**Hand-over after the visit: 450 mm quadcopter frame kit with tall landing legs**

The customer sells to hobby pilots who build their own camera quadcopters. They want a bare frame as a kit. The pilot adds motors, propellers, speed controllers, battery and camera.

- Volume: 50,000 kits a year.
- Opposite motor axes are 450 mm apart.
- Payload (drive, battery and load) is 0.9 kg, at a take-off mass of 1.2 kg.
- Motors fix with M3 screws on crossed pitches of 16 and 19 mm. Each pulls up to 15.5 N, and its seat may rise 6 mm at most.
- Propellers are 254 mm, with at least 50 mm between neighbouring tips.
- A three-cell battery (11.1 V) feeds four speed controllers, 15 A each at full throttle. The frame must share out the current, so that pilots only solder on their own leads.
- A camera of 70 x 70 mm in plan and 130 mm high hangs under the middle. No arm or propeller may stand straight ahead of it.
- Gear up to 160 mm long lies fore and aft, held by 20 mm straps. Loose leads need tying points.
- It must take a 5 g landing, 60 N, on four feet or on only two, without lasting bend.
- It must stand on a 20 degree slope.
- With the legs off, it must still stand with its underside clear of level ground.
- The frame on its legs, without propellers or motors, stays within 400 x 400 x 210 mm.
- The pilot must tell front from rear in the air.
- It flies outdoors in dry weather, is stored in damp sheds and shakes all the time it flies.
- Owners build and repair the frame with one hand tool.

The designer's answer:

**What flight and landing ask of the frame**

- Thrust: 15.5 N at 225 mm from the centre. About the root screws at 55 mm that is 15.5 x 170 = 2.6 N m per arm.
- Landing: 1.2 kg x 9.81 x 5 = 59 N, taken as 60 N. That is 15 N a foot on four feet and 30 N on two.
- Current: 4 x 15 = 60 A from the battery.
- Slope: with the centre of mass as high as the frame's top, 189 mm, the feet must reach 189 x tan 20° = 69 mm beyond the centre in the worst direction.

**Design decisions**

1. **The arms form an X.** Neighbouring axes are 450 / √2 = 318 mm apart, so 254 mm propellers pass with 64 mm between tips. A plus layout has the same spacing, but it puts an arm, with its propeller and landing leg, in front of the camera. The two front arms are red and the rear ones black.

2. **The arms sit between two plates, 36 mm apart.** With one plate, the 2.6 N m would have to go through two screw rows 20 mm apart, at about 132 N. Over 36 mm it falls to 73 N, and the space between the plates takes the wiring. Thrust pushes the arm's top inward and pulls its bottom outward. A step in the arm's top therefore meets the upper plate's edge, with 0.1 mm of play, and two 2 mm pegs under the posts enter the lower plate. If the pegs took all the pull, their shear would be 73 / 6.3 = 12 MPa. The screws only have to clamp.

3. **Each arm is one truss moulding in PA6-GF30.** A 12 mm carbon tube would be stiffer, but it needs a separate motor seat and clamps that stop it turning, and the 6 mm allowance doesn't call for it. ABS has less than half the stiffness of damp glass-filled nylon, so the same arm would rise past 6 mm.
   - Two side rails carry the bending. They are 10.5 mm deep at the root and 8.2 mm at the pad, and about 2.6 mm thick at the top.
   - Where the root curve ends, 80 mm out, the moment is 15.5 x 145 = 2,250 N mm. The rails alone, as plain rectangles, have a section modulus of about 95 mm³, which gives 24 MPa. Damp PA6-GF30 breaks at about 100 MPa, and hovering, at 3 N a motor, takes under 5 MPa. Stiffness governs, not strength.
   - A 3 mm spine and 2 mm slanted webs tie the rails together.
   - Two posts go down to the lower plate. The arch between them, 13.4 mm wide at its foot and 24 mm high, passes the controller's leads.

4. **The motor pad sits over a stub foot.** The pad is 40 mm across and 5 mm thick, with 3.2 mm holes on both pitches. The holes stand at 45 degrees to the arm, so that the foot is out of the key's way. The foot ends 51 mm below the upper plate's seat. With the legs off, the lower plate clears level ground by 13.4 mm and its screw heads by 10.4 mm.

5. **The lower plate is also the power board.** A wiring harness would need splices for four controllers in the same space. A 1.6 mm FR-4 board carries the load and the current in one piece.
   - Plus runs on the upper copper and minus on the lower, so plus stays away from gear underneath.
   - The battery pads are 9 mm square. Current leaves the plus pad through three sides, as the fourth faces the window: 27 mm x 0.07 mm = 1.9 mm², or 32 A/mm² at 60 A. A 6 mm pad would run at 48 A/mm².
   - The plate is 180 mm long and 117 mm wide. Tabs fore and aft carry strap slots for long gear.

6. **The upper plate is the same board stock without a circuit.** It needs stiffness in its own plane and many openings, which routing gives freely. Aluminium of the same thickness would be heavier.

7. **The legs bow outward.** Straight legs under the root screws, at 55 mm, would give only 55 / √2 = 39 mm of support against the 69 mm needed. The soles start at about 138 mm, which gives 98 mm. The price is bending: on two feet each leg's head takes 30 x (143.5 - 55) = 2.7 N m.
   - The leg is ABS, with an I-section shin 10 mm wide. Its head is 4.3 mm thick on a flared keel.
   - The leg shares the arm's two lower screws, so a broken one is changed with two screws.

8. **Brass inserts take every frame screw.** Owners will undo these joints often, and screws cut straight into plastic would wear their threads. All 24 screws are M2.5 with a 2 mm key. A dry nylon patch holds them against shaking and, unlike some liquid lockers, doesn't attack ABS.
   - Plate screws take 0.4 N m.
   - Leg screws take 0.15 N m, about 0.15 / (0.2 x 0.0025) = 300 N. Captive 6 mm washers spread that to 14 MPa on the ABS.

**Making 50,000 kits**

- Arms, 200,000 a year: injection moulded, one tool for both colours. The mould parts just under the motor face, the truss openings draw upward, and one side core forms the foot's windows. Walls carry 0.6 to 2 degrees of draft.
- Legs, 200,000 a year: injection moulded lying on their side, so that windows and recesses draw straight. One slide forms the seating face, holes and strap slot.
- Plates: etched, masked, drilled and routed as circuit boards.
- Bought: 24 inserts M2.5 x 4, 16 cap screws M2.5 x 6, and 8 cap screws M2.5 x 10 with captive washers.

**Building it, wiring it, mending it**

1. The factory sets six inserts hot into each arm.
2. The owner solders the battery lead and controllers to the power plate.
3. Each arm is pushed in until its step meets the upper plate, and its four screws are driven lightly.
4. The frame is laid on its back. The power plate drops over the eight pegs.
5. Each leg's spigot goes into its window in the plate, and two screws hold it.
6. All screws are tightened crosswise.

Controllers are tied under the arms, with their leads through the arches. The arches are open below, so the power plate lifts off without unthreading them. Because of the pegs, changing one arm means taking off the power plate: eight leg screws and four plate screws.

**Check against the brief**

- Motor axes 450 mm apart, M3 on 16 and 19 mm: met.
- Payload 0.9 kg at 1.2 kg take-off: **missed**. The kit weighs 345 g, so full payload makes 1.245 kg. At 1.2 kg the payload is 855 g. Before release, either the frame must lose 45 g or the customer must agree to a take-off at 1.245 kg, which makes the 5 g landing 61 N and the stress on two feet about 37 MPa. Where the 45 g can come from has still to be worked out. It is a quarter of the four arms' 178 g, and rails thinned by a quarter would let the pad rise up to 5 / 0.75 = 6.7 mm, past the 6 mm allowed. The legs have little strength to spare on two feet. The model doesn't have the 45 g saving yet: it still shows the 345 g kit.
- Rise at full thrust, 6 mm: to be tested. The estimate is 4 to 5 mm, the higher figure in damp nylon.
- Tip gap 50 mm: met, 64 mm.
- Current to four controllers: pads and planes provided. Heating at 60 A is to be tested. There is no fuse or switch, and the battery plug is the only disconnect.
- Camera space: met at rest. The leg heads reach down to 139 mm over the camera's corners, which leaves 9 mm under a 130 mm camera. Whether the legs flex further than that in a hard landing is to be tested.
- Nothing straight ahead of the camera: met. The propellers turn above the camera, and the front arms' feet stand well to its sides.
- Gear 160 mm long, 20 mm straps: met, on a 180 mm plate with 30 mm slots in its tabs.
- Tying points: met, on legs and stub feet.
- Landing at 60 N: **missed** on two feet with legs hot from the sun, otherwise to be tested. Estimates are 18 MPa on four feet and 36 MPa on two, against a yield of about 40 MPa, so the two-foot case has little reserve. Black ABS can reach 60 °C in the sun, where it yields at only about 26 MPa. The leg's head and keel must therefore be thickened, to about 36 / 26 = 1.4 times their section modulus. The model doesn't have this yet, and the grams it adds must be saved on top of the 45 g.
- 20 degree slope: met against tipping, about 27 degrees. The grip of the plain ABS soles is to be tested.
- Standing without legs: met, 10.4 mm under the screw heads. The long screws then reach 7.9 mm into the posts, where the core hole is hardly wider than the thread. That fit is to be tested.
- Size: met, 358 x 358 x 189 mm.
- Front and rear: met by colour.
- Outdoors in dry weather: **missed** in hot sun until the legs are thickened. Storage in damp sheds: to be tested. The pads are gold-plated and the screws nickel-plated, but nothing is sealed.
- Shaking: the nylon patches are to be tested in flight.
- One tool: met for the frame's own screws, with a 2 mm key. Moving a motor to a new arm may take another key for its M3 screws. The kit's instructions must therefore ask for M3 button heads, ISO 7380, which take the 2 mm key too.

The weakest spot is a leg loaded sideways, which is estimated to yield at about 8 N. A tilted drop from 10 cm can break one. That stays open, though a leg is a two-screw spare: either its blade and keel must be made wider, or the customer must agree to legs that break this way, and no answer is in yet.

design.py (build123d, millimetres) builds the pieces and their assembly, and ends with product, the parts list, where each made piece names the folder of its shop programs. Its other words: bodies: what moves as one, the first standing still; joins: how the copies of a body hold; joints: a tree, each at 0 in the pose drawn; order: each copy with the way it comes from, and how far; carries: the load of its use; yearly: how many are made in a year; spec: the ratings, loads, sizes and flows of such a product; tools: tool points with their payload.

FILE: design.py
"""450 mm X quadcopter frame kit: four truss arms, an upper plate, a power plate and four tall legs."""
import math

from build123d import *


# Frame. X of arm and leg is the distance from the frame's centre.
REACH = 225                         # centre to rotor axis
RED_ANGLES, BLACK_ANGLES = (45, 135), (225, 315)
ARM_ANGLES = RED_ANGLES + BLACK_ANGLES
LEG_H = 147.5                       # floor to the underside of the power plate
PLATE_T = 1.6
PLATE_GAP = 36
SEAT_X = 61                         # both plates end here on the diagonals
UPPER_SCREWS = [(x, side * pitch / 2) for x, pitch in ((35.5, 16), (55.5, 23)) for side in (1, -1)]
LOWER_SCREWS = [(55, side * 20.5 / 2) for side in (1, -1)]
DRAFT, FINE_DRAFT = 1, 0.6

# Fasteners: ISO 4762 M2.5 screws in brass inserts, locked against the rotors' shaking by a dry nylon patch, which does
# not attack ABS. Torques are counted above the patch's drag. Plate screws take 0.4 N m. Leg screws take 0.15 N m:
# 300 N, which their captive washers spread to 14 MPa, below what ABS bears for good
SCREW_D, SCREW_HEAD_D, SCREW_HEAD_H, SCREW_KEY, SCREW_SOCKET, SCREW_CHAMFER = 2.5, 4.5, 2.5, 2, 1.4, 0.25
SCREW_PITCH, PLATE_SCREW_L, LEG_SCREW_L = 0.45, 6, 10   # each fills its insert
WASHER_D, WASHER_T = 6, 0.5
SCREW_HOLE_D = 3
INSERT_D, INSERT_L = 3.5, 4
INSERT_HOLE_L, LEAD_IN = 5, 0.3

# Pilots. They locate arms and legs on the plates and take the shear, so that the screws only clamp.
STEP_PLAY = 0.1                     # between the upper plate's edge and the step in the arm's top, which squares the arm
PEGS = [(52.7, side * 28 / 2) for side in (1, -1)]   # one under each post, in the power plate
PEG_D, PEG_HOLE_D, PEG_L = 2, 2.2, 1.4
SPIGOT_H, SPIGOT_WALL, SPIGOT_PLAY = 1.2, 1.5, 0.15  # on the leg's head, in the power plate's seat window

# Arm: z = 0 is the seat of the upper plate
DECK_Z = 1                          # the beam's top stands proud of the seat
PAD_DROP, DROP_X, DROP_L, DROP_R = 1.3, 194, 11, 20   # and runs down to the motor face in a shallow ramp
PARTING_Z = -1.3
EDGE_R, BEAD_R = 0.8, 1.5
SIDE_DRAFT = 2
WAIST_X, WAIST_W, SIDE_R = 130, 23.5, 640
RAIL_ROOT_H, RAIL_END_H, RAIL_T, BEAD_T = 10.5, 9.5, 2.7, 3.8   # the rails are deepest where the thrust bends them most
TRUSS_X, TRUSS_H, SPINE_T, WEB_T, WEB_ANGLE, OPENING_R = 67.5, 8.5, 3, 2, 45, 0.7
BAY_X, BAY_PITCH, BAYS, BAY_BASE = 82, 30, 5, 24.5
END_FLOOR_T = 3                     # floor of the last pair of openings
TONGUE_X, TONGUE_W, TONGUE_T, TONGUE_R = 31, 25, 6, 5
SHOULDER_X, SHOULDER_R = 50, 1.5
OVAL_X, OVAL_L, OVAL_W = 46, 21, 13
POST_X, POST_L, POST_LEAN, POST_BLEND_R, SWEEP_R = 51.5, 7.2, 1.5, 4, 21
POST_CORE_D, POST_CORE_L = 2.8, 16
ARCH_Z, ARCH_W, ARCH_R = -12, 13.4, 6
CHANNEL_X, DECK_T, BULKHEAD_T = 58.5, 3.5, 2.5
PAD_D, PAD_T, PAD_BLEND_R, PAD_RIM = 40, 5, 10, 2.3
RING_WALL = 1.8                     # between the last openings and the pad's inner sector
RAMP_X, RAMP_L = 207, 7
MOTOR_PITCHES, MOTOR_HOLE_D, SHAFT_HOLE_D = (19, 16), 3.2, 10   # 22 mm class outrunner: M3 at 16 and 19 mm
SPOKE_W, SPOKE_ANGLE, SECTOR_R, SECTOR_DEPTH = 8.5, 45, 2.5, 4
FOOT_X, FOOT_H, FOOT_SOLE, FOOT_RAKE, FOOT_T, FOOT_R = 207.5, 52, 16, 22, 6.2, 3
FOOT_BAR, FOOT_WINDOW_R = 4.4, 2.5
HEAD_RELIEF_L = 16                  # the upper window runs up to the pad here, for the motor screws' heads
BRACE_X, BRACE_T, BRACE_W, BRACE_H = 208.5, 2.5, 20, 12   # takes side knocks from the foot into the rails
STRUT_Z, STRUT_ANGLE = -29, 16
TIE_HOLE, TIE_HOLE_D = (228, -27), 2

# Leg: z = 0 is the floor, y = 0 the mould's parting
LEG_W, LEG_FLANGE, LEG_RIB_T, LEG_EDGE_R = 10, 1.6, 2, 0.5
LEG_WEB_T = 4.4
BACK_X, BACK_R, KNEE, KNEE_R = 69.5, 15, (109, 122), 15
SHIN, ANKLE, ANKLE_R = (136, 66), (145, 5), 3
TOE_X, TOE_H, HEEL_X, SOLE_R = 149.5, 2, 137.5, 0.8
CALF, HOLLOW, CHIN, CHIN_R = (131, 53), (111.5, 97), (58, 132), 6
RECESS_TOP, RECESS_TOP_ANGLE, RECESS_END, RECESS_R = (104.5, 116), 52, 2.5, 1.8
RECESS_RIBS = [((124, 83.5), 25), ((137, 45.5), 12)]   # centre, slope
THIGH_ANGLE = -33
LEG_WINDOWS = [((70.5, 137), 17.5, 9.5, 4.5, -24), ((94, 124), 18.5, 8.5, 3.5, -35), ((81, 129), 3.5, 3, 1, -30)]  # centre, length, width, radius, slope
NOTCH, NOTCH_W, NOTCH_BAR = (84.3, 135.3), 1.8, 3.2
STRAP_X, STRAP_L, STRAP_W, STRAP_R = 69.5, 10, 3.5, 1.2
HEAD_X, HEAD_CORNER_X, HEAD_END_X, HEAD_W, HEAD_R = 36.5, 46, 60.5, 28.5, 2
HEAD_T = 4.3
HEAD_HOLE_D, SPOT_D, SPOT_T = 2.9, 6.6, 4   # flat seats for the washers, and the ABS left under them
SPARE_HOLES = [(44, side * 14 / 2) for side in (1, -1)]
NECK_R = 4
VIA_RELIEF_X, VIA_RELIEF_H = 42, 1  # the head's tip stays clear of the solder pads' vias
HEAD_CORE_H = 1.5                   # the head is hollowed inside the spigot
# The keel's root is cored out on the centre line; the load passes on both sides of it, from blade to screws
KEEL_CORE_X, KEEL_CORE_L, KEEL_CORE_W, KEEL_CORE_H = 56, 7, 2.5, 6
KEEL_TIP_T, KEEL_T, KEEL_FLARE_X, KEEL_FLARE_R, KEEL_BLEND_R = 2.5, 4.5, 50, 10, 2.5   # the keel flares into the blade
KEEL_TIP_H, KEEL_H, THROAT_R = 5, 10.5, 3   # from the seat, at the tip and at the chin

# Upper plate
UPPER_CORNER_W, UPPER_WAIST, UPPER_R = 32, 95.5, 4
CENTRE_HOLE_D = 28
UPPER_SLOTS = [(22.5, 28, 10), (39, 28, 6)]     # from the centre, length, width
UPPER_OVAL = (45.5, 21.5, 11)
FLANK_HOLE, CORNER_HOLE = (32, 3.5), (24.5, 3)  # from the centre, diameter

# Power plate
LOWER_L, TAB_W, TAB_CHAMFER, TAB_ROOT_R = 180, 56, 5, 8
FLANKS = [(57.5, 8), (-59.5, 22)]               # x, corner radius; the battery lead leaves at -x
WINDOW_L, WINDOW_W, WINDOW_R = 32, 12, 2
TAB_WINDOW_Y, FLANK_WINDOW_X = 46, (41.5, -46)
TAB_SLOT_X, TAB_SLOT_Y, TAB_SLOT_L, TAB_SLOT_W = 17, 69.5, 30, 4.5
STRAP_SLOTS, STRAP_SLOT_W = [(-9, 28), (0, 38), (9, 28)], 3.5
SEAT_WINDOW_X, SEAT_WINDOW_L, SEAT_WINDOW_W, SEAT_WINDOW_R = 49.5, 13.5, 10, 1

# Copper of both plates
BORDER_W, RING_D = 2, 6                         # bare metal round edges, slots and screw holes
CONTROLLER_PAD, SOLDER_PITCH = 6, 15
BATTERY_PAD = 9
CONTROLLER_PADS_X, BATTERY_PADS_X = 37.5, -33.5  # from the centre: along each arm, and toward the -x window

POST_Z = LEG_H + PLATE_T
SEAT_Z = POST_Z + PLATE_GAP
MOTOR_Z = DECK_Z - PAD_DROP
PAD_Z = MOTOR_Z - PAD_T
TRUSS_Z = DECK_Z - TRUSS_H
SOLE_Z = DECK_Z - FOOT_H


def tan(degrees):
    return math.tan(math.radians(degrees))


def turned(point, degrees):
    """A point of the plan, turned about the frame's centre."""
    v = Vector(*point).rotate(Axis.Z, degrees)
    return v.X, v.Y


def at_arms(points):
    """These points of one arm, repeated at all four."""
    return [turned(point, angle) for angle in ARM_ANGLES for point in points]


def downward(z):
    """A sketch plane at that height which extrudes toward the floor."""
    return Plane((0, 0, z), x_dir=(1, 0, 0), z_dir=(0, 0, -1))


def drafted(faces, depth, angle=DRAFT):
    """Prisms on these faces, each narrowing away from its face by the draft angle."""
    prisms = []
    for face in faces:
        plane = Plane(face)
        with BuildPart() as prism:
            extrude(face, amount=depth)
            draft([f for f in prism.faces() if abs(f.normal_at().dot(plane.z_dir)) < 0.5], plane, angle)
        prisms.append(prism.part.solid())
    return prisms


def corners(sketch, *points):
    """The corners of a sketch that lie nearest to these points."""
    return [sketch.vertices().sort_by_distance((*point, 0))[0] for point in points]


def both_sides(x, y):
    return (x, y), (x, -y)


def beam_band(start, end, inset=0):
    """The waisted plan of the beam between two stations, less inset at each side."""
    with BuildSketch() as band:
        with Locations((start, 0)):
            Rectangle(end - start, PAD_D, align=(Align.MIN, Align.CENTER))
        with Locations(*both_sides(WAIST_X, WAIST_W / 2 + SIDE_R)):
            Circle(SIDE_R + inset, mode=Mode.SUBTRACT)
    return band.sketch


def arm_plan():
    """Tongue, beam and motor pad at the parting."""
    with BuildSketch() as plan:
        add(beam_band(SHOULDER_X, REACH))
        with Locations((REACH, 0)):
            Circle(PAD_D / 2)
        with Locations((TONGUE_X, 0)):
            Rectangle(SHOULDER_X - TONGUE_X, TONGUE_W, align=(Align.MIN, Align.CENTER))
        fillet(corners(plan, *both_sides(RAMP_X + RAMP_L, PAD_D / 2 - PAD_RIM)), PAD_BLEND_R)
        fillet(corners(plan, *both_sides(TONGUE_X, TONGUE_W / 2)), TONGUE_R)
        fillet(plan.vertices().filter_by_position(Axis.X, SHOULDER_X - 0.1, SHOULDER_X + 0.1), SHOULDER_R)
    return plan.sketch


def arm_underside():
    """Side view of the room under the tongue, and of that under beam and pad."""
    floor, root_z, far = -PLATE_GAP - 1, DECK_Z - RAIL_ROOT_H, REACH + PAD_D
    inner = (POST_X - (PLATE_GAP - TONGUE_T) * tan(POST_LEAN), -TONGUE_T)
    outer = (POST_X + POST_L + (PLATE_GAP + root_z) * tan(DRAFT), root_z)
    ramp = [(RAMP_X + RAMP_L, PAD_Z), (RAMP_X, DECK_Z - RAIL_END_H)]
    with BuildSketch() as room:
        Polygon((0, -TONGUE_T), (0, floor), (POST_X, floor), inner, align=None)
        Polygon(outer, (POST_X + POST_L, floor), (far, floor), (far, PAD_Z), *ramp, align=None)
        fillet(corners(room, inner), POST_BLEND_R)
        fillet(corners(room, outer), SWEEP_R)
        fillet(corners(room, *ramp), FOOT_R)
    return room.sketch


def arm_top(plan):
    """What lies above the parting: the plate's seat, the deck, and the ramp down to the motor face."""
    step, far, sky = SEAT_X + STEP_PLAY, REACH + PAD_D, DECK_Z + 1
    ramp = [(DROP_X, DECK_Z), (DROP_X + DROP_L, MOTOR_Z)]
    with BuildPart() as top:
        add(drafted((Plane.XY.offset(PARTING_Z) * plan).faces(), sky - PARTING_Z, SIDE_DRAFT))
        with BuildSketch(Plane.XZ) as above:
            Polygon((0, sky), (0, 0), (step, 0), (step + DECK_Z * tan(DRAFT), DECK_Z), *ramp, (far, MOTOR_Z), (far, sky), align=None)
            fillet(corners(above, *ramp), DROP_R)
        extrude(amount=PAD_D, both=True, mode=Mode.SUBTRACT)
        fillet([e for e in top.edges(Select.NEW) if e.center().X > step + 1 and e.bounding_box().size.X > 0.1], EDGE_R)
    return top.part


def foot_edge(z, inset=0):
    """X of the stub foot's raked edge at that height, or of a line inset from it."""
    return FOOT_X + FOOT_SOLE + (z - SOLE_Z) * tan(FOOT_RAKE) - inset / math.cos(math.radians(FOOT_RAKE))


def stub_foot():
    """The tapered blade under the pad, before its windows."""
    with BuildPart() as foot:
        with BuildSketch(Plane.XZ) as side:
            Polygon((FOOT_X - FOOT_H * tan(DRAFT), PAD_Z), (FOOT_X, SOLE_Z), (foot_edge(SOLE_Z), SOLE_Z), (foot_edge(PAD_Z), PAD_Z), align=None)
            fillet(side.vertices().group_by(Axis.Y)[0], FOOT_R)
        extrude(amount=FOOT_T / 2, both=True)
        draft(foot.faces().filter_by(Axis.Y), downward(PAD_Z), FINE_DRAFT)
        fillet([e for e in foot.edges() if e.center().Z < PAD_Z - 1 and abs(e.center().Y) > 1], EDGE_R)
    return foot.part


def foot_windows(reach=FOOT_T):
    """The side core through the stub foot: two windows and the tie hole, widening toward +Y."""
    left, low, high = FOOT_X + FOOT_BAR, SOLE_Z + FOOT_BAR, PAD_Z - 1
    plane, length = Plane.XZ.offset(-reach), reach + FOOT_T / 2 + 0.1
    with BuildPart() as windows:
        with BuildSketch(plane, mode=Mode.PRIVATE) as side:
            Polygon((left, high), (left, low), (foot_edge(low, FOOT_BAR), low), (foot_edge(high, FOOT_BAR), high), align=None)
            with Locations((left, STRUT_Z)):
                Rectangle(2 * PAD_D, FOOT_BAR, rotation=STRUT_ANGLE, mode=Mode.SUBTRACT)
            fillet(side.vertices(), FOOT_WINDOW_R)
            with Locations(TIE_HOLE):
                Circle(TIE_HOLE_D / 2)
            offset(amount=reach * tan(FINE_DRAFT))
        add(drafted(side.sketch.faces(), length, FINE_DRAFT))
        with BuildSketch(plane):
            with Locations((REACH, PAD_Z)):
                Rectangle(HEAD_RELIEF_L, FOOT_BAR, align=(Align.CENTER, Align.MAX))
        extrude(amount=length)
    return windows.part


def insert_seats(plane, places, cored):
    """Blind holes for the inserts, with a lead-in; those in the posts go on as core holes."""
    with BuildPart() as seats:
        with BuildSketch(plane):
            with Locations(*places):
                Circle(INSERT_D / 2)
        extrude(amount=INSERT_HOLE_L)
        with Locations(plane):
            with Locations(*places):
                Cone(INSERT_D / 2 + LEAD_IN, INSERT_D / 2, LEAD_IN, align=(Align.CENTER, Align.CENTER, Align.MIN))
        with BuildSketch(plane, mode=Mode.PRIVATE) as cores:
            with Locations(*cored):
                Circle(POST_CORE_D / 2)
        add(drafted(cores.sketch.faces(), POST_CORE_L))
    return seats.part


def arm_blank():
    """The arm before its openings from above and the windows of its foot."""
    plan = arm_plan()
    post_end = POST_X + POST_L
    with BuildPart() as arm:
        # beam, tongue and posts in one drafted block, carved from the side
        add(drafted((downward(PARTING_Z) * plan).faces(), PLATE_GAP + PARTING_Z, SIDE_DRAFT))
        with BuildSketch(Plane.XZ):
            add(arm_underside())
        extrude(amount=PAD_D, both=True, mode=Mode.SUBTRACT)
        fillet([e for e in arm.edges(Select.NEW) if e.center().X > post_end and e.center().Z > 1 - PLATE_GAP and e.bounding_box().size.X > 0.1], BEAD_R)
        add(arm_top(plan))

        # channel between the rails and their gussets; it goes up into the deck as far as the first bulkhead
        inset = BEAD_T - (PLATE_GAP + TRUSS_Z) * tan(FINE_DRAFT)
        for end, ceiling in ((REACH, TRUSS_Z), (TRUSS_X - BULKHEAD_T, DECK_Z - DECK_T)):
            with BuildSketch(Plane.XY.offset(-PLATE_GAP), mode=Mode.PRIVATE) as channel:
                add(beam_band(CHANNEL_X, end, inset))
                with Locations((REACH, 0)):
                    Circle(PAD_D / 2 - PAD_RIM + RING_WALL, mode=Mode.SUBTRACT)
            add(drafted(channel.sketch.faces(), PLATE_GAP + ceiling, FINE_DRAFT), mode=Mode.SUBTRACT)

        # flat for the heads of the motor screws, and the stub foot with its brace
        with BuildSketch(Plane.XY.offset(PAD_Z - PAD_T), mode=Mode.PRIVATE) as flat:
            with Locations((REACH, 0)):
                Circle(PAD_D / 2 - PAD_RIM)
        add(drafted(flat.sketch.faces(), PAD_T), mode=Mode.SUBTRACT)
        add(stub_foot())
        for z, thick, wide in ((PAD_Z, BRACE_T, BRACE_W), (PAD_Z - BRACE_H, BRACE_T - 2 * BRACE_H * tan(SIDE_DRAFT), FOOT_T - 2 * EDGE_R)):
            with BuildSketch(Plane.XY.offset(z)):
                with Locations((BRACE_X, 0)):
                    Rectangle(thick, wide)
        loft()

        # wire ways: the oval through the tongue, and the arch between the posts
        grown = 2 * PLATE_GAP * tan(FINE_DRAFT)
        with BuildSketch(Plane.XY.offset(-PLATE_GAP), mode=Mode.PRIVATE) as oval:
            with Locations((OVAL_X, 0)):
                SlotOverall(OVAL_L + grown, OVAL_W + grown)
        add(drafted(oval.sketch.faces(), PLATE_GAP, FINE_DRAFT), mode=Mode.SUBTRACT)
        with BuildSketch(Plane.YZ.offset(OVAL_X)) as arch:
            with Locations((0, ARCH_Z)):
                Trapezoid(ARCH_W, PLATE_GAP + ARCH_Z, 90 - FINE_DRAFT, align=(Align.CENTER, Align.MAX))
            fillet(arch.vertices().group_by(Axis.Y)[-1], ARCH_R)
        extrude(amount=TRUSS_X - OVAL_X, mode=Mode.SUBTRACT)
        add(insert_seats(Plane.XY.offset(-PLATE_GAP), LOWER_SCREWS, LOWER_SCREWS), mode=Mode.SUBTRACT)

        # pegs under the posts
        with BuildSketch(Plane.XY.offset(-PLATE_GAP)):
            with Locations(*PEGS):
                Circle(PEG_D / 2)
        extrude(amount=-PEG_L)
        chamfer(arm.edges(Select.LAST).group_by(Axis.Z)[0], LEAD_IN)
    return arm.part


def truss_openings():
    """Two rows of triangles between the rails, the spine and the zigzag of webs."""
    r = OPENING_R
    web_l = BAY_BASE / 2 / math.cos(math.radians(WEB_ANGLE))
    starts = [BAY_X + bay * BAY_PITCH - BAY_BASE / 2 for bay in range(BAYS)]
    webs = [(x, WEB_ANGLE, web_l) for x in starts[:-1]] + [(x + BAY_BASE, 180 - WEB_ANGLE, web_l) for x in starts[:-1]]
    with BuildSketch(downward(DECK_Z)) as truss:
        add(beam_band(TRUSS_X + r, REACH, RAIL_T + r))
        with Locations((REACH, 0)):
            Circle(PAD_D / 2 - PAD_RIM + RING_WALL + r, mode=Mode.SUBTRACT)
        Rectangle(2 * REACH, SPINE_T + 2 * r, mode=Mode.SUBTRACT)
        for x, angle, length in [*webs, (starts[-1], WEB_ANGLE, 2 * web_l)]:
            with Locations((x, 0)):
                for side in (1, -1):
                    Rectangle(length, WEB_T + 2 * r, rotation=side * angle, align=(Align.MIN, Align.CENTER), mode=Mode.SUBTRACT)
        offset(amount=r)
    return truss.sketch


def arm_openings():
    """All that the upper mould half sinks into the arm."""
    cells = truss_openings().faces().sort_by(Axis.X)
    pad = Plane((REACH, 0, MOTOR_Z), x_dir=(1, 0, 0), z_dir=(0, 0, -1))
    with BuildPart() as sunk:
        add(drafted(cells[:-2], TRUSS_H))
        add(drafted(cells[-2:], TRUSS_H - END_FLOOR_T))

        # four sectors between the spokes: open at the sides, blind over the stub foot
        with BuildSketch(pad, mode=Mode.PRIVATE) as sectors:
            Circle(PAD_D / 2 - PAD_RIM)
            for way in (1, -1):
                Rectangle(PAD_D, SPOKE_W, rotation=way * SPOKE_ANGLE, mode=Mode.SUBTRACT)
            fillet(sectors.vertices(), SECTOR_R)
        inner, *sides, outer = sectors.sketch.faces().sort_by(Axis.X)
        add(drafted(sides, PAD_T))
        add(drafted([inner, outer], SECTOR_DEPTH))

        # motor face
        with BuildSketch(pad, mode=Mode.PRIVATE) as shaft:
            Circle(SHAFT_HOLE_D / 2)
        add(drafted(shaft.sketch.faces(), PAD_T))
        with BuildSketch(pad):
            for pitch, way in zip(MOTOR_PITCHES, (-1, 1)):
                with PolarLocations(pitch / 2, 2, start_angle=way * SPOKE_ANGLE):
                    Circle(MOTOR_HOLE_D / 2)
        extrude(amount=PAD_T)
        add(insert_seats(downward(0), UPPER_SCREWS, UPPER_SCREWS[2:]))
    return sunk.part


def make_arm():
    with BuildPart() as arm:
        add(arm_blank())
        add(arm_openings(), mode=Mode.SUBTRACT)
        add(foot_windows(), mode=Mode.SUBTRACT)
    return arm.part


def leg_profile():
    """The bowed blade from the side: back, knee, shin, toe, calf and chin."""
    with BuildSketch() as side:
        with BuildLine():
            Polyline(CHIN, (CHIN[0], LEG_H), (BACK_X, LEG_H), KNEE)
            ThreePointArc(KNEE, SHIN, ANKLE)
            Polyline(ANKLE, (TOE_X, TOE_H), (TOE_X, 0), (HEEL_X, 0))
            calf = ThreePointArc((HEEL_X, 0), CALF, HOLLOW)
            TangentArc(HOLLOW, CHIN, tangent=calf % 1)
        make_face()
        for point, radius in ((CHIN, CHIN_R), ((BACK_X, LEG_H), BACK_R), (KNEE, KNEE_R), (ANKLE, ANKLE_R)):
            fillet(corners(side, point), radius)
        fillet(corners(side, (TOE_X, TOE_H), (TOE_X, 0), (HEEL_X, 0)), SOLE_R)
    return side.sketch


def leg_windows():
    """Three windows through the thigh, and the T-slot that takes a cable tie."""
    with BuildSketch() as windows:
        for centre, length, width, radius, slope in LEG_WINDOWS:
            with Locations(centre):
                RectangleRounded(length, width, radius, rotation=slope)
        with Locations(NOTCH):
            SlotOverall(NOTCH_BAR, NOTCH_W, rotation=THIGH_ANGLE)
            Rectangle(NOTCH_W, LEG_W, rotation=THIGH_ANGLE, align=(Align.CENTER, Align.MIN))
    return windows.sketch


def leg_recesses(profile):
    """Three long recesses that leave the shin an I-section."""
    with BuildSketch() as recesses:
        add(offset(profile, -LEG_FLANGE - RECESS_R, mode=Mode.PRIVATE))
        with Locations(RECESS_TOP):
            Rectangle(LEG_H, LEG_H, rotation=RECESS_TOP_ANGLE, align=(Align.CENTER, Align.MIN), mode=Mode.SUBTRACT)
        for centre, slope in RECESS_RIBS:
            with Locations(centre):
                Rectangle(2 * LEG_W, LEG_RIB_T + 2 * RECESS_R, rotation=slope, mode=Mode.SUBTRACT)
        with Locations((HEEL_X, 0)):
            Rectangle(LEG_H, 2 * (RECESS_END + RECESS_R), mode=Mode.SUBTRACT)
        offset(amount=RECESS_R)
    return recesses.sketch


def leg_head():
    """Half of the six-sided head that lies under the power plate, as deep as its keel."""
    half, flank, lean = HEAD_W / 2, LEG_W / 2, tan(DRAFT)
    start, end, tip = HEAD_X - 1, HEAD_END_X + NECK_R + 1, half - (HEAD_CORNER_X - HEAD_X)
    outline = [(HEAD_END_X + half * lean, flank), (HEAD_END_X, half), (HEAD_CORNER_X, half), (HEAD_X + tip * lean, tip)]
    throat, chin = (CHIN[0] - 1, LEG_H - KEEL_H), (CHIN[0] + CHIN_R / 2, CHIN[1] + 1)
    with BuildPart() as head:
        with BuildSketch(Plane.XY.offset(LEG_H)) as plan:
            Polygon((HEAD_X, 0), (end, 0), (end, flank), *outline, align=None)
            fillet(corners(plan, outline[0]), NECK_R)
            fillet(corners(plan, *outline[1:]), HEAD_R)
        extrude(amount=CHIN[1] - LEG_H)
        # from the side, the keel deepens from the tip and turns down into the chin
        with BuildSketch(Plane.XZ, mode=Mode.PRIVATE) as side:
            Polygon((start, LEG_H + 1), (start, LEG_H - KEEL_TIP_H), throat, chin, (end + 1, chin[1]), (end + 1, LEG_H + 1), align=None)
            fillet(corners(side, throat), THROAT_R)
        add(drafted([-face for face in side.sketch.faces()], HEAD_W), mode=Mode.INTERSECT)
    return head.part


def beside_keel():
    """The room under that half of the head: the keel flares into the blade, and both blend into the head."""
    start, flank = HEAD_X - 1, LEG_W / 2
    flare = [(KEEL_FLARE_X, KEEL_T / 2), (CHIN[0], flank)]
    with BuildPart() as room:
        with BuildSketch(Plane.XY.offset(LEG_H - HEAD_T)) as plan:
            Polygon((start, KEEL_TIP_T / 2), *flare, (BACK_X, flank), (BACK_X, HEAD_W), (start, HEAD_W), align=None)
            fillet(corners(plan, *flare), KEEL_FLARE_R)
        extrude(amount=CHIN[1] - LEG_H)
        draft(room.faces().sort_by(Axis.Z)[-1], Plane.XZ, FINE_DRAFT)
        fillet([e for e in room.faces().sort_by(Axis.Z)[-1].edges() if e.center().Y < LEG_W], KEEL_BLEND_R)
        # the washer's seat is flat, and runs out to the edge the way the mould opens
        with BuildSketch(Plane.XY.offset(LEG_H - SPOT_T)):
            with Locations(LOWER_SCREWS[0]):
                Circle(SPOT_D / 2)
                Rectangle(SPOT_D, HEAD_W / 2, align=(Align.CENTER, Align.MIN))
        extrude(amount=-HEAD_T)
    return room.part


def leg_blank():
    """The leg before the slide's holes and slot: one half, and its mirror image."""
    profile = leg_profile()
    with BuildPart() as leg:
        add(drafted([-face for face in (Plane.XZ * profile).faces()], LEG_W / 2))
        fillet(leg.edges().group_by(Axis.Y)[-1], LEG_EDGE_R)
        add(leg_head())
        add(beside_keel(), mode=Mode.SUBTRACT)
        add(drafted([-face for face in (Plane.XZ * leg_windows()).faces()], LEG_W, -DRAFT), mode=Mode.SUBTRACT)
        add(drafted((Plane.XZ.offset(-LEG_W / 2) * leg_recesses(profile)).faces(), (LEG_W - LEG_WEB_T) / 2), mode=Mode.SUBTRACT)
        mirror(about=Plane.XZ)
        add(leg_spigot())
    return leg.part


def leg_spigot():
    """The pilot that enters the power plate's seat window, with its lead-in."""
    with BuildPart() as spigot:
        with BuildSketch(Plane.XY.offset(LEG_H)):
            with Locations((SEAT_WINDOW_X, 0)):
                RectangleRounded(SEAT_WINDOW_L - 2 * SPIGOT_PLAY, SEAT_WINDOW_W - 2 * SPIGOT_PLAY, SEAT_WINDOW_R)
        extrude(amount=SPIGOT_H)
        chamfer(spigot.edges().group_by(Axis.Z)[-1], LEAD_IN)
    return spigot.part


def leg_pins():
    """What the slide sinks from above: four screw holes, the strap slot, the head's two hollows and the relief at the tip."""
    with BuildPart() as pins:
        with BuildSketch(downward(LEG_H)):
            with Locations(*LOWER_SCREWS):
                Circle(HEAD_HOLE_D / 2)
        extrude(amount=SPOT_T)
        with BuildSketch(downward(LEG_H)):
            with Locations(*SPARE_HOLES):
                Circle(HEAD_HOLE_D / 2)
        extrude(amount=HEAD_T)
        with BuildSketch(downward(LEG_H), mode=Mode.PRIVATE) as slot:
            with Locations((STRAP_X, 0)):
                RectangleRounded(STRAP_L, STRAP_W, STRAP_R)
        add(drafted(slot.sketch.faces(), LEG_H - LEG_WINDOWS[0][0][1]))
        with BuildSketch(downward(LEG_H + SPIGOT_H), mode=Mode.PRIVATE) as core:
            with Locations((SEAT_WINDOW_X, 0)):
                RectangleRounded(SEAT_WINDOW_L - 2 * SPIGOT_WALL, SEAT_WINDOW_W - 2 * SPIGOT_WALL, HEAD_R)
        add(drafted(core.sketch.faces(), SPIGOT_H + HEAD_CORE_H))
        with BuildSketch(downward(LEG_H + SPIGOT_H), mode=Mode.PRIVATE) as blade:
            with Locations((KEEL_CORE_X, 0)):
                SlotOverall(KEEL_CORE_L, KEEL_CORE_W)
        add(drafted(blade.sketch.faces(), SPIGOT_H + KEEL_CORE_H))
        with BuildSketch(Plane.XZ):
            Polygon((HEAD_X, LEG_H), (HEAD_X, LEG_H - VIA_RELIEF_H), (VIA_RELIEF_X - VIA_RELIEF_H, LEG_H - VIA_RELIEF_H), (VIA_RELIEF_X, LEG_H), align=None)
        extrude(amount=HEAD_W / 2, both=True)
    return pins.part


def make_leg():
    with BuildPart() as leg:
        add(leg_blank())
        add(leg_pins(), mode=Mode.SUBTRACT)
    return leg.part


def make_upper_plate():
    corner = [turned((SEAT_X, side * UPPER_CORNER_W / 2), 45) for side in (-1, 1)]
    with BuildPart() as plate:
        with BuildSketch() as plan:
            with BuildLine():
                for quarter in range(0, 360, 90):
                    Line(turned(corner[0], quarter), turned(corner[1], quarter))
                    ThreePointArc(turned(corner[1], quarter), turned((0, UPPER_WAIST / 2), quarter), turned(corner[0], quarter + 90))
            make_face()
            fillet(plan.vertices(), UPPER_R)
            Circle(CENTRE_HOLE_D / 2, mode=Mode.SUBTRACT)
            for radius, length, width in UPPER_SLOTS:
                with PolarLocations(radius, 4):
                    SlotOverall(length, width, rotation=90, mode=Mode.SUBTRACT)
            with PolarLocations(UPPER_OVAL[0], 4, start_angle=ARM_ANGLES[0]):
                SlotOverall(*UPPER_OVAL[1:], mode=Mode.SUBTRACT)
        extrude(amount=PLATE_T)
        for (radius, diameter), start in ((FLANK_HOLE, 0), (CORNER_HOLE, ARM_ANGLES[0])):
            with PolarLocations(radius, 4, start_angle=start):
                Hole(diameter / 2)
        with Locations(*at_arms(UPPER_SCREWS)):
            Hole(SCREW_HOLE_D / 2)
    return plate.part


def make_power_plate():
    diagonal = SEAT_X * math.sqrt(2)   # x + y along the edge of an arm seat
    tab_x, tab_y = TAB_W / 2, LOWER_L / 2
    (right, right_r), (left, left_r) = FLANKS
    half = [(right, diagonal - right), (tab_x, diagonal - tab_x), (tab_x, tab_y), (-tab_x, tab_y), (-tab_x, diagonal - tab_x), (left, diagonal + left)]
    with BuildPart() as plate:
        with BuildSketch() as plan:
            Polygon(*half, *[(x, -y) for x, y in half[::-1]], align=None)
            chamfer(corners(plan, *both_sides(*half[2]), *both_sides(*half[3])), TAB_CHAMFER)
            for point, radius in ((half[0], right_r), (half[1], TAB_ROOT_R), (half[4], TAB_ROOT_R), (half[5], left_r)):
                fillet(corners(plan, *both_sides(*point)), radius)
            with Locations(*both_sides(0, TAB_WINDOW_Y)):
                RectangleRounded(WINDOW_L, WINDOW_W, WINDOW_R, mode=Mode.SUBTRACT)
            with Locations(*[(x, 0) for x in FLANK_WINDOW_X]):
                RectangleRounded(WINDOW_W, WINDOW_L, WINDOW_R, mode=Mode.SUBTRACT)
            with GridLocations(2 * TAB_SLOT_X, 2 * TAB_SLOT_Y, 2, 2):
                SlotOverall(TAB_SLOT_L, TAB_SLOT_W, rotation=90, mode=Mode.SUBTRACT)
            for x, length in STRAP_SLOTS:
                with Locations((x, 0)):
                    SlotOverall(length, STRAP_SLOT_W, rotation=90, mode=Mode.SUBTRACT)
            with PolarLocations(SEAT_WINDOW_X, 4, start_angle=ARM_ANGLES[0]):
                RectangleRounded(SEAT_WINDOW_L, SEAT_WINDOW_W, SEAT_WINDOW_R, mode=Mode.SUBTRACT)
        extrude(amount=PLATE_T)
        with Locations(*at_arms(LOWER_SCREWS)):
            Hole(SCREW_HOLE_D / 2)
        with Locations(*at_arms(PEGS)):
            Hole(PEG_HOLE_D / 2)
    return plate.part


def make_screw(length):
    """ISO 4762 M2.5 socket cap screw."""
    with BuildPart() as screw:
        Cylinder(SCREW_HEAD_D / 2, SCREW_HEAD_H, align=(Align.CENTER, Align.CENTER, Align.MIN))
        Cylinder(SCREW_D / 2, length, align=(Align.CENTER, Align.CENTER, Align.MAX))
        ends = screw.edges().filter_by(GeomType.CIRCLE).sort_by(Axis.Z)
        chamfer([ends[0], ends[-1]], SCREW_CHAMFER)
        with BuildSketch(downward(SCREW_HEAD_H)):
            RegularPolygon(SCREW_KEY / 2, 6, major_radius=False)
        extrude(amount=SCREW_SOCKET, mode=Mode.SUBTRACT)
    return screw.part


def make_leg_screw():
    """ISO 10644 screw and washer assembly: the thread is rolled after the washer is put on, and keeps it there."""
    with BuildPart() as screw:
        add(make_screw(LEG_SCREW_L))
        Cylinder(WASHER_D / 2, WASHER_T, align=(Align.CENTER, Align.CENTER, Align.MAX))
    return screw.part


def make_insert():
    """Brass heat-set insert, M2.5, drawn at the root of its knurl"""
    with BuildPart() as insert:
        with BuildSketch(downward(0)):
            Circle(INSERT_D / 2)
            Circle(SCREW_D / 2, mode=Mode.SUBTRACT)
        extrude(amount=INSERT_L)
    return insert.part


if __name__ == "__main__":
    arm, leg, insert = make_arm(), make_leg(), make_insert()
    plate_screw, leg_screw = make_screw(PLATE_SCREW_L), make_leg_screw()
    head_z = LEG_H - SPOT_T - WASHER_T
    assembly = Compound(children=[
        Pos(0, 0, LEG_H) * make_power_plate(),  # Power plate-1
        Pos(0, 0, SEAT_Z) * make_upper_plate(),  # Upper plate-1
        *[Location((0, 0, SEAT_Z), (0, 0, a)) * arm for a in RED_ANGLES],  # Front arm
        *[Location((0, 0, SEAT_Z), (0, 0, a)) * arm for a in BLACK_ANGLES],  # Rear arm
        *[Rot(0, 0, a) * leg for a in ARM_ANGLES],  # Landing leg
        *[Pos(x, y, SEAT_Z) * insert for x, y in at_arms(UPPER_SCREWS)],  # Insert
        *[Location((x, y, POST_Z), (180, 0, 0)) * insert for x, y in at_arms(LOWER_SCREWS)],  # Insert
        *[Pos(x, y, SEAT_Z + PLATE_T) * plate_screw for x, y in at_arms(UPPER_SCREWS)],  # Plate screw, nylon patch
        *[Location((x, y, head_z), (180, 0, 0)) * leg_screw for x, y in at_arms(LOWER_SCREWS)],  # Leg screw, nylon patch
    ])

ARMS = ["Front arm-1", "Front arm-2", "Rear arm-1", "Rear arm-2"]
UP, DOWN = [0, 0, 1], [0, 0, -1]


def copies(name, count, before=0):
    return [f"{name}-{before + k + 1}" for k in range(count)]


UPPER_INSERTS = [copies("Insert", len(UPPER_SCREWS), k * len(UPPER_SCREWS)) for k in range(len(ARMS))]
LOWER_INSERTS = [copies("Insert", len(LOWER_SCREWS), len(at_arms(UPPER_SCREWS)) + k * len(LOWER_SCREWS)) for k in range(len(ARMS))]
PLATE_SCREWS = [copies("Plate screw, nylon patch", len(UPPER_SCREWS), k * len(UPPER_SCREWS)) for k in range(len(ARMS))]
LEG_SCREWS = [copies("Leg screw, nylon patch", len(LOWER_SCREWS), k * len(LOWER_SCREWS)) for k in range(len(ARMS))]

# Electrics. One rail, VBAT: 11.1 V from the builder's three-cell battery, on the two pads at the -x window.
# The power plate's planes take it to four pairs of pads, one at each arm, for the builder's speed controllers.
# The kit is sold without motors, controllers, battery or leads, so it has no drives and no cables.
BATTERY_VOLTS, MOTOR_AMPS = 11.1, 15   # a 22 x 12 motor at full throttle, on a 30 A controller

THRUST_N = 15.5    # most thrust at one pad
PAYLOAD_KG = 0.9   # drive, battery and load at a take-off mass of 1.2 kg
LANDING_N = 60     # that mass set down at 5 g, on four feet or on two

product = {
    "name": "450 mm quadcopter frame kit with tall landing legs",
    "yearly": 50000,
    "pieces": {
        "Front arm": {"folder": "arm", "material": "PA6-GF30", "finish": "#b9202c plastic"},
        "Rear arm": {"folder": "arm", "material": "PA6-GF30", "finish": "black plastic"},
        "Landing leg": {"folder": "leg", "material": "ABS", "finish": "black plastic"},
        # both plates: black solder mask, with gold-plated borders and pads
        "Upper plate": {"folder": "upper_plate", "material": "FR4", "finish": "black plastic"},
        "Power plate": {"folder": "power_plate", "material": "FR4", "finish": "black plastic"},
        "Insert": {"bought": "INSERT M2.5x4"},
        "Plate screw, nylon patch": {"bought": "ISO4762 M2.5x6", "finish": "nickel steel"},
        "Leg screw, nylon patch": {
            "bought": "socket cap screw M2.5x10 with captive washer, ISO 10644", "material": "steel", "finish": "nickel steel",
            "threads": [{"male": True, "d": SCREW_D, "pitch": SCREW_PITCH, "from": [0, 0, -WASHER_T], "to": [0, 0, -LEG_SCREW_L]}]},
    },
    "bodies": {"frame": ["Power plate-1"]},
    "joins": [[insert, arm, "press"] for arm, upper, lower in zip(ARMS, UPPER_INSERTS, LOWER_INSERTS) for insert in upper + lower],
    "joints": [],   # nothing in the kit moves: the pads only locate the four rotor axes
    "order": [
        *[{"group": f"arm {k + 1}", "steps": [
            {"put": [arm]},
            {"put": UPPER_INSERTS[k], "from": UP, "travel": 10},
            {"put": LOWER_INSERTS[k], "from": DOWN, "travel": 10}]} for k, arm in enumerate(ARMS)],
        # One loose piece at a time. Each arm is pushed in until its step meets the upper plate, and screwed on lightly.
        {"put": ["Upper plate-1"]},
        *[step for k, angle in enumerate(ARM_ANGLES) for step in (
            {"put": [f"@arm {k + 1}"], "from": [*turned((1, 0), angle), -1], "travel": 60},
            {"put": PLATE_SCREWS[k], "from": UP, "travel": 15})],
        # The frame is laid on its back. The power plate drops over the eight pegs, which align the arms; each leg is
        # held with its spigot in a seat window and screwed on. Last, all screws are tightened crosswise.
        {"put": ["Power plate-1"], "from": DOWN, "travel": 40},
        *[step for leg, screws in zip(copies("Landing leg", len(ARMS)), LEG_SCREWS) for step in (
            {"put": [leg], "from": DOWN, "travel": 20},
            {"put": screws, "from": DOWN, "travel": 20})],
    ],
    # the whole payload is put on the power plate, though the builder's motors sit on the pads
    "tools": [{"on": "Power plate-1", "at": [0, 0, POST_Z], "payload_kg": PAYLOAD_KG}],
    "carries": [{"on": ["Power plate-1"], "newtons": round(PAYLOAD_KG * 9.81, 1)}],
    "spec": {
        "grams": 345,
        "size": [363, 363, 190],
        "volts": BATTERY_VOLTS,
        "use": "outdoor",
        "loads": [
            *[{"on": arm, "newtons": THRUST_N, "way": UP, "at": [*turned((REACH, 0), angle), SEAT_Z + MOTOR_Z]} for arm, angle in zip(ARMS, ARM_ANGLES)],
            {"on": "Power plate-1", "newtons": LANDING_N, "way": DOWN, "at": [0, 0, POST_Z]},
        ],
    },
}
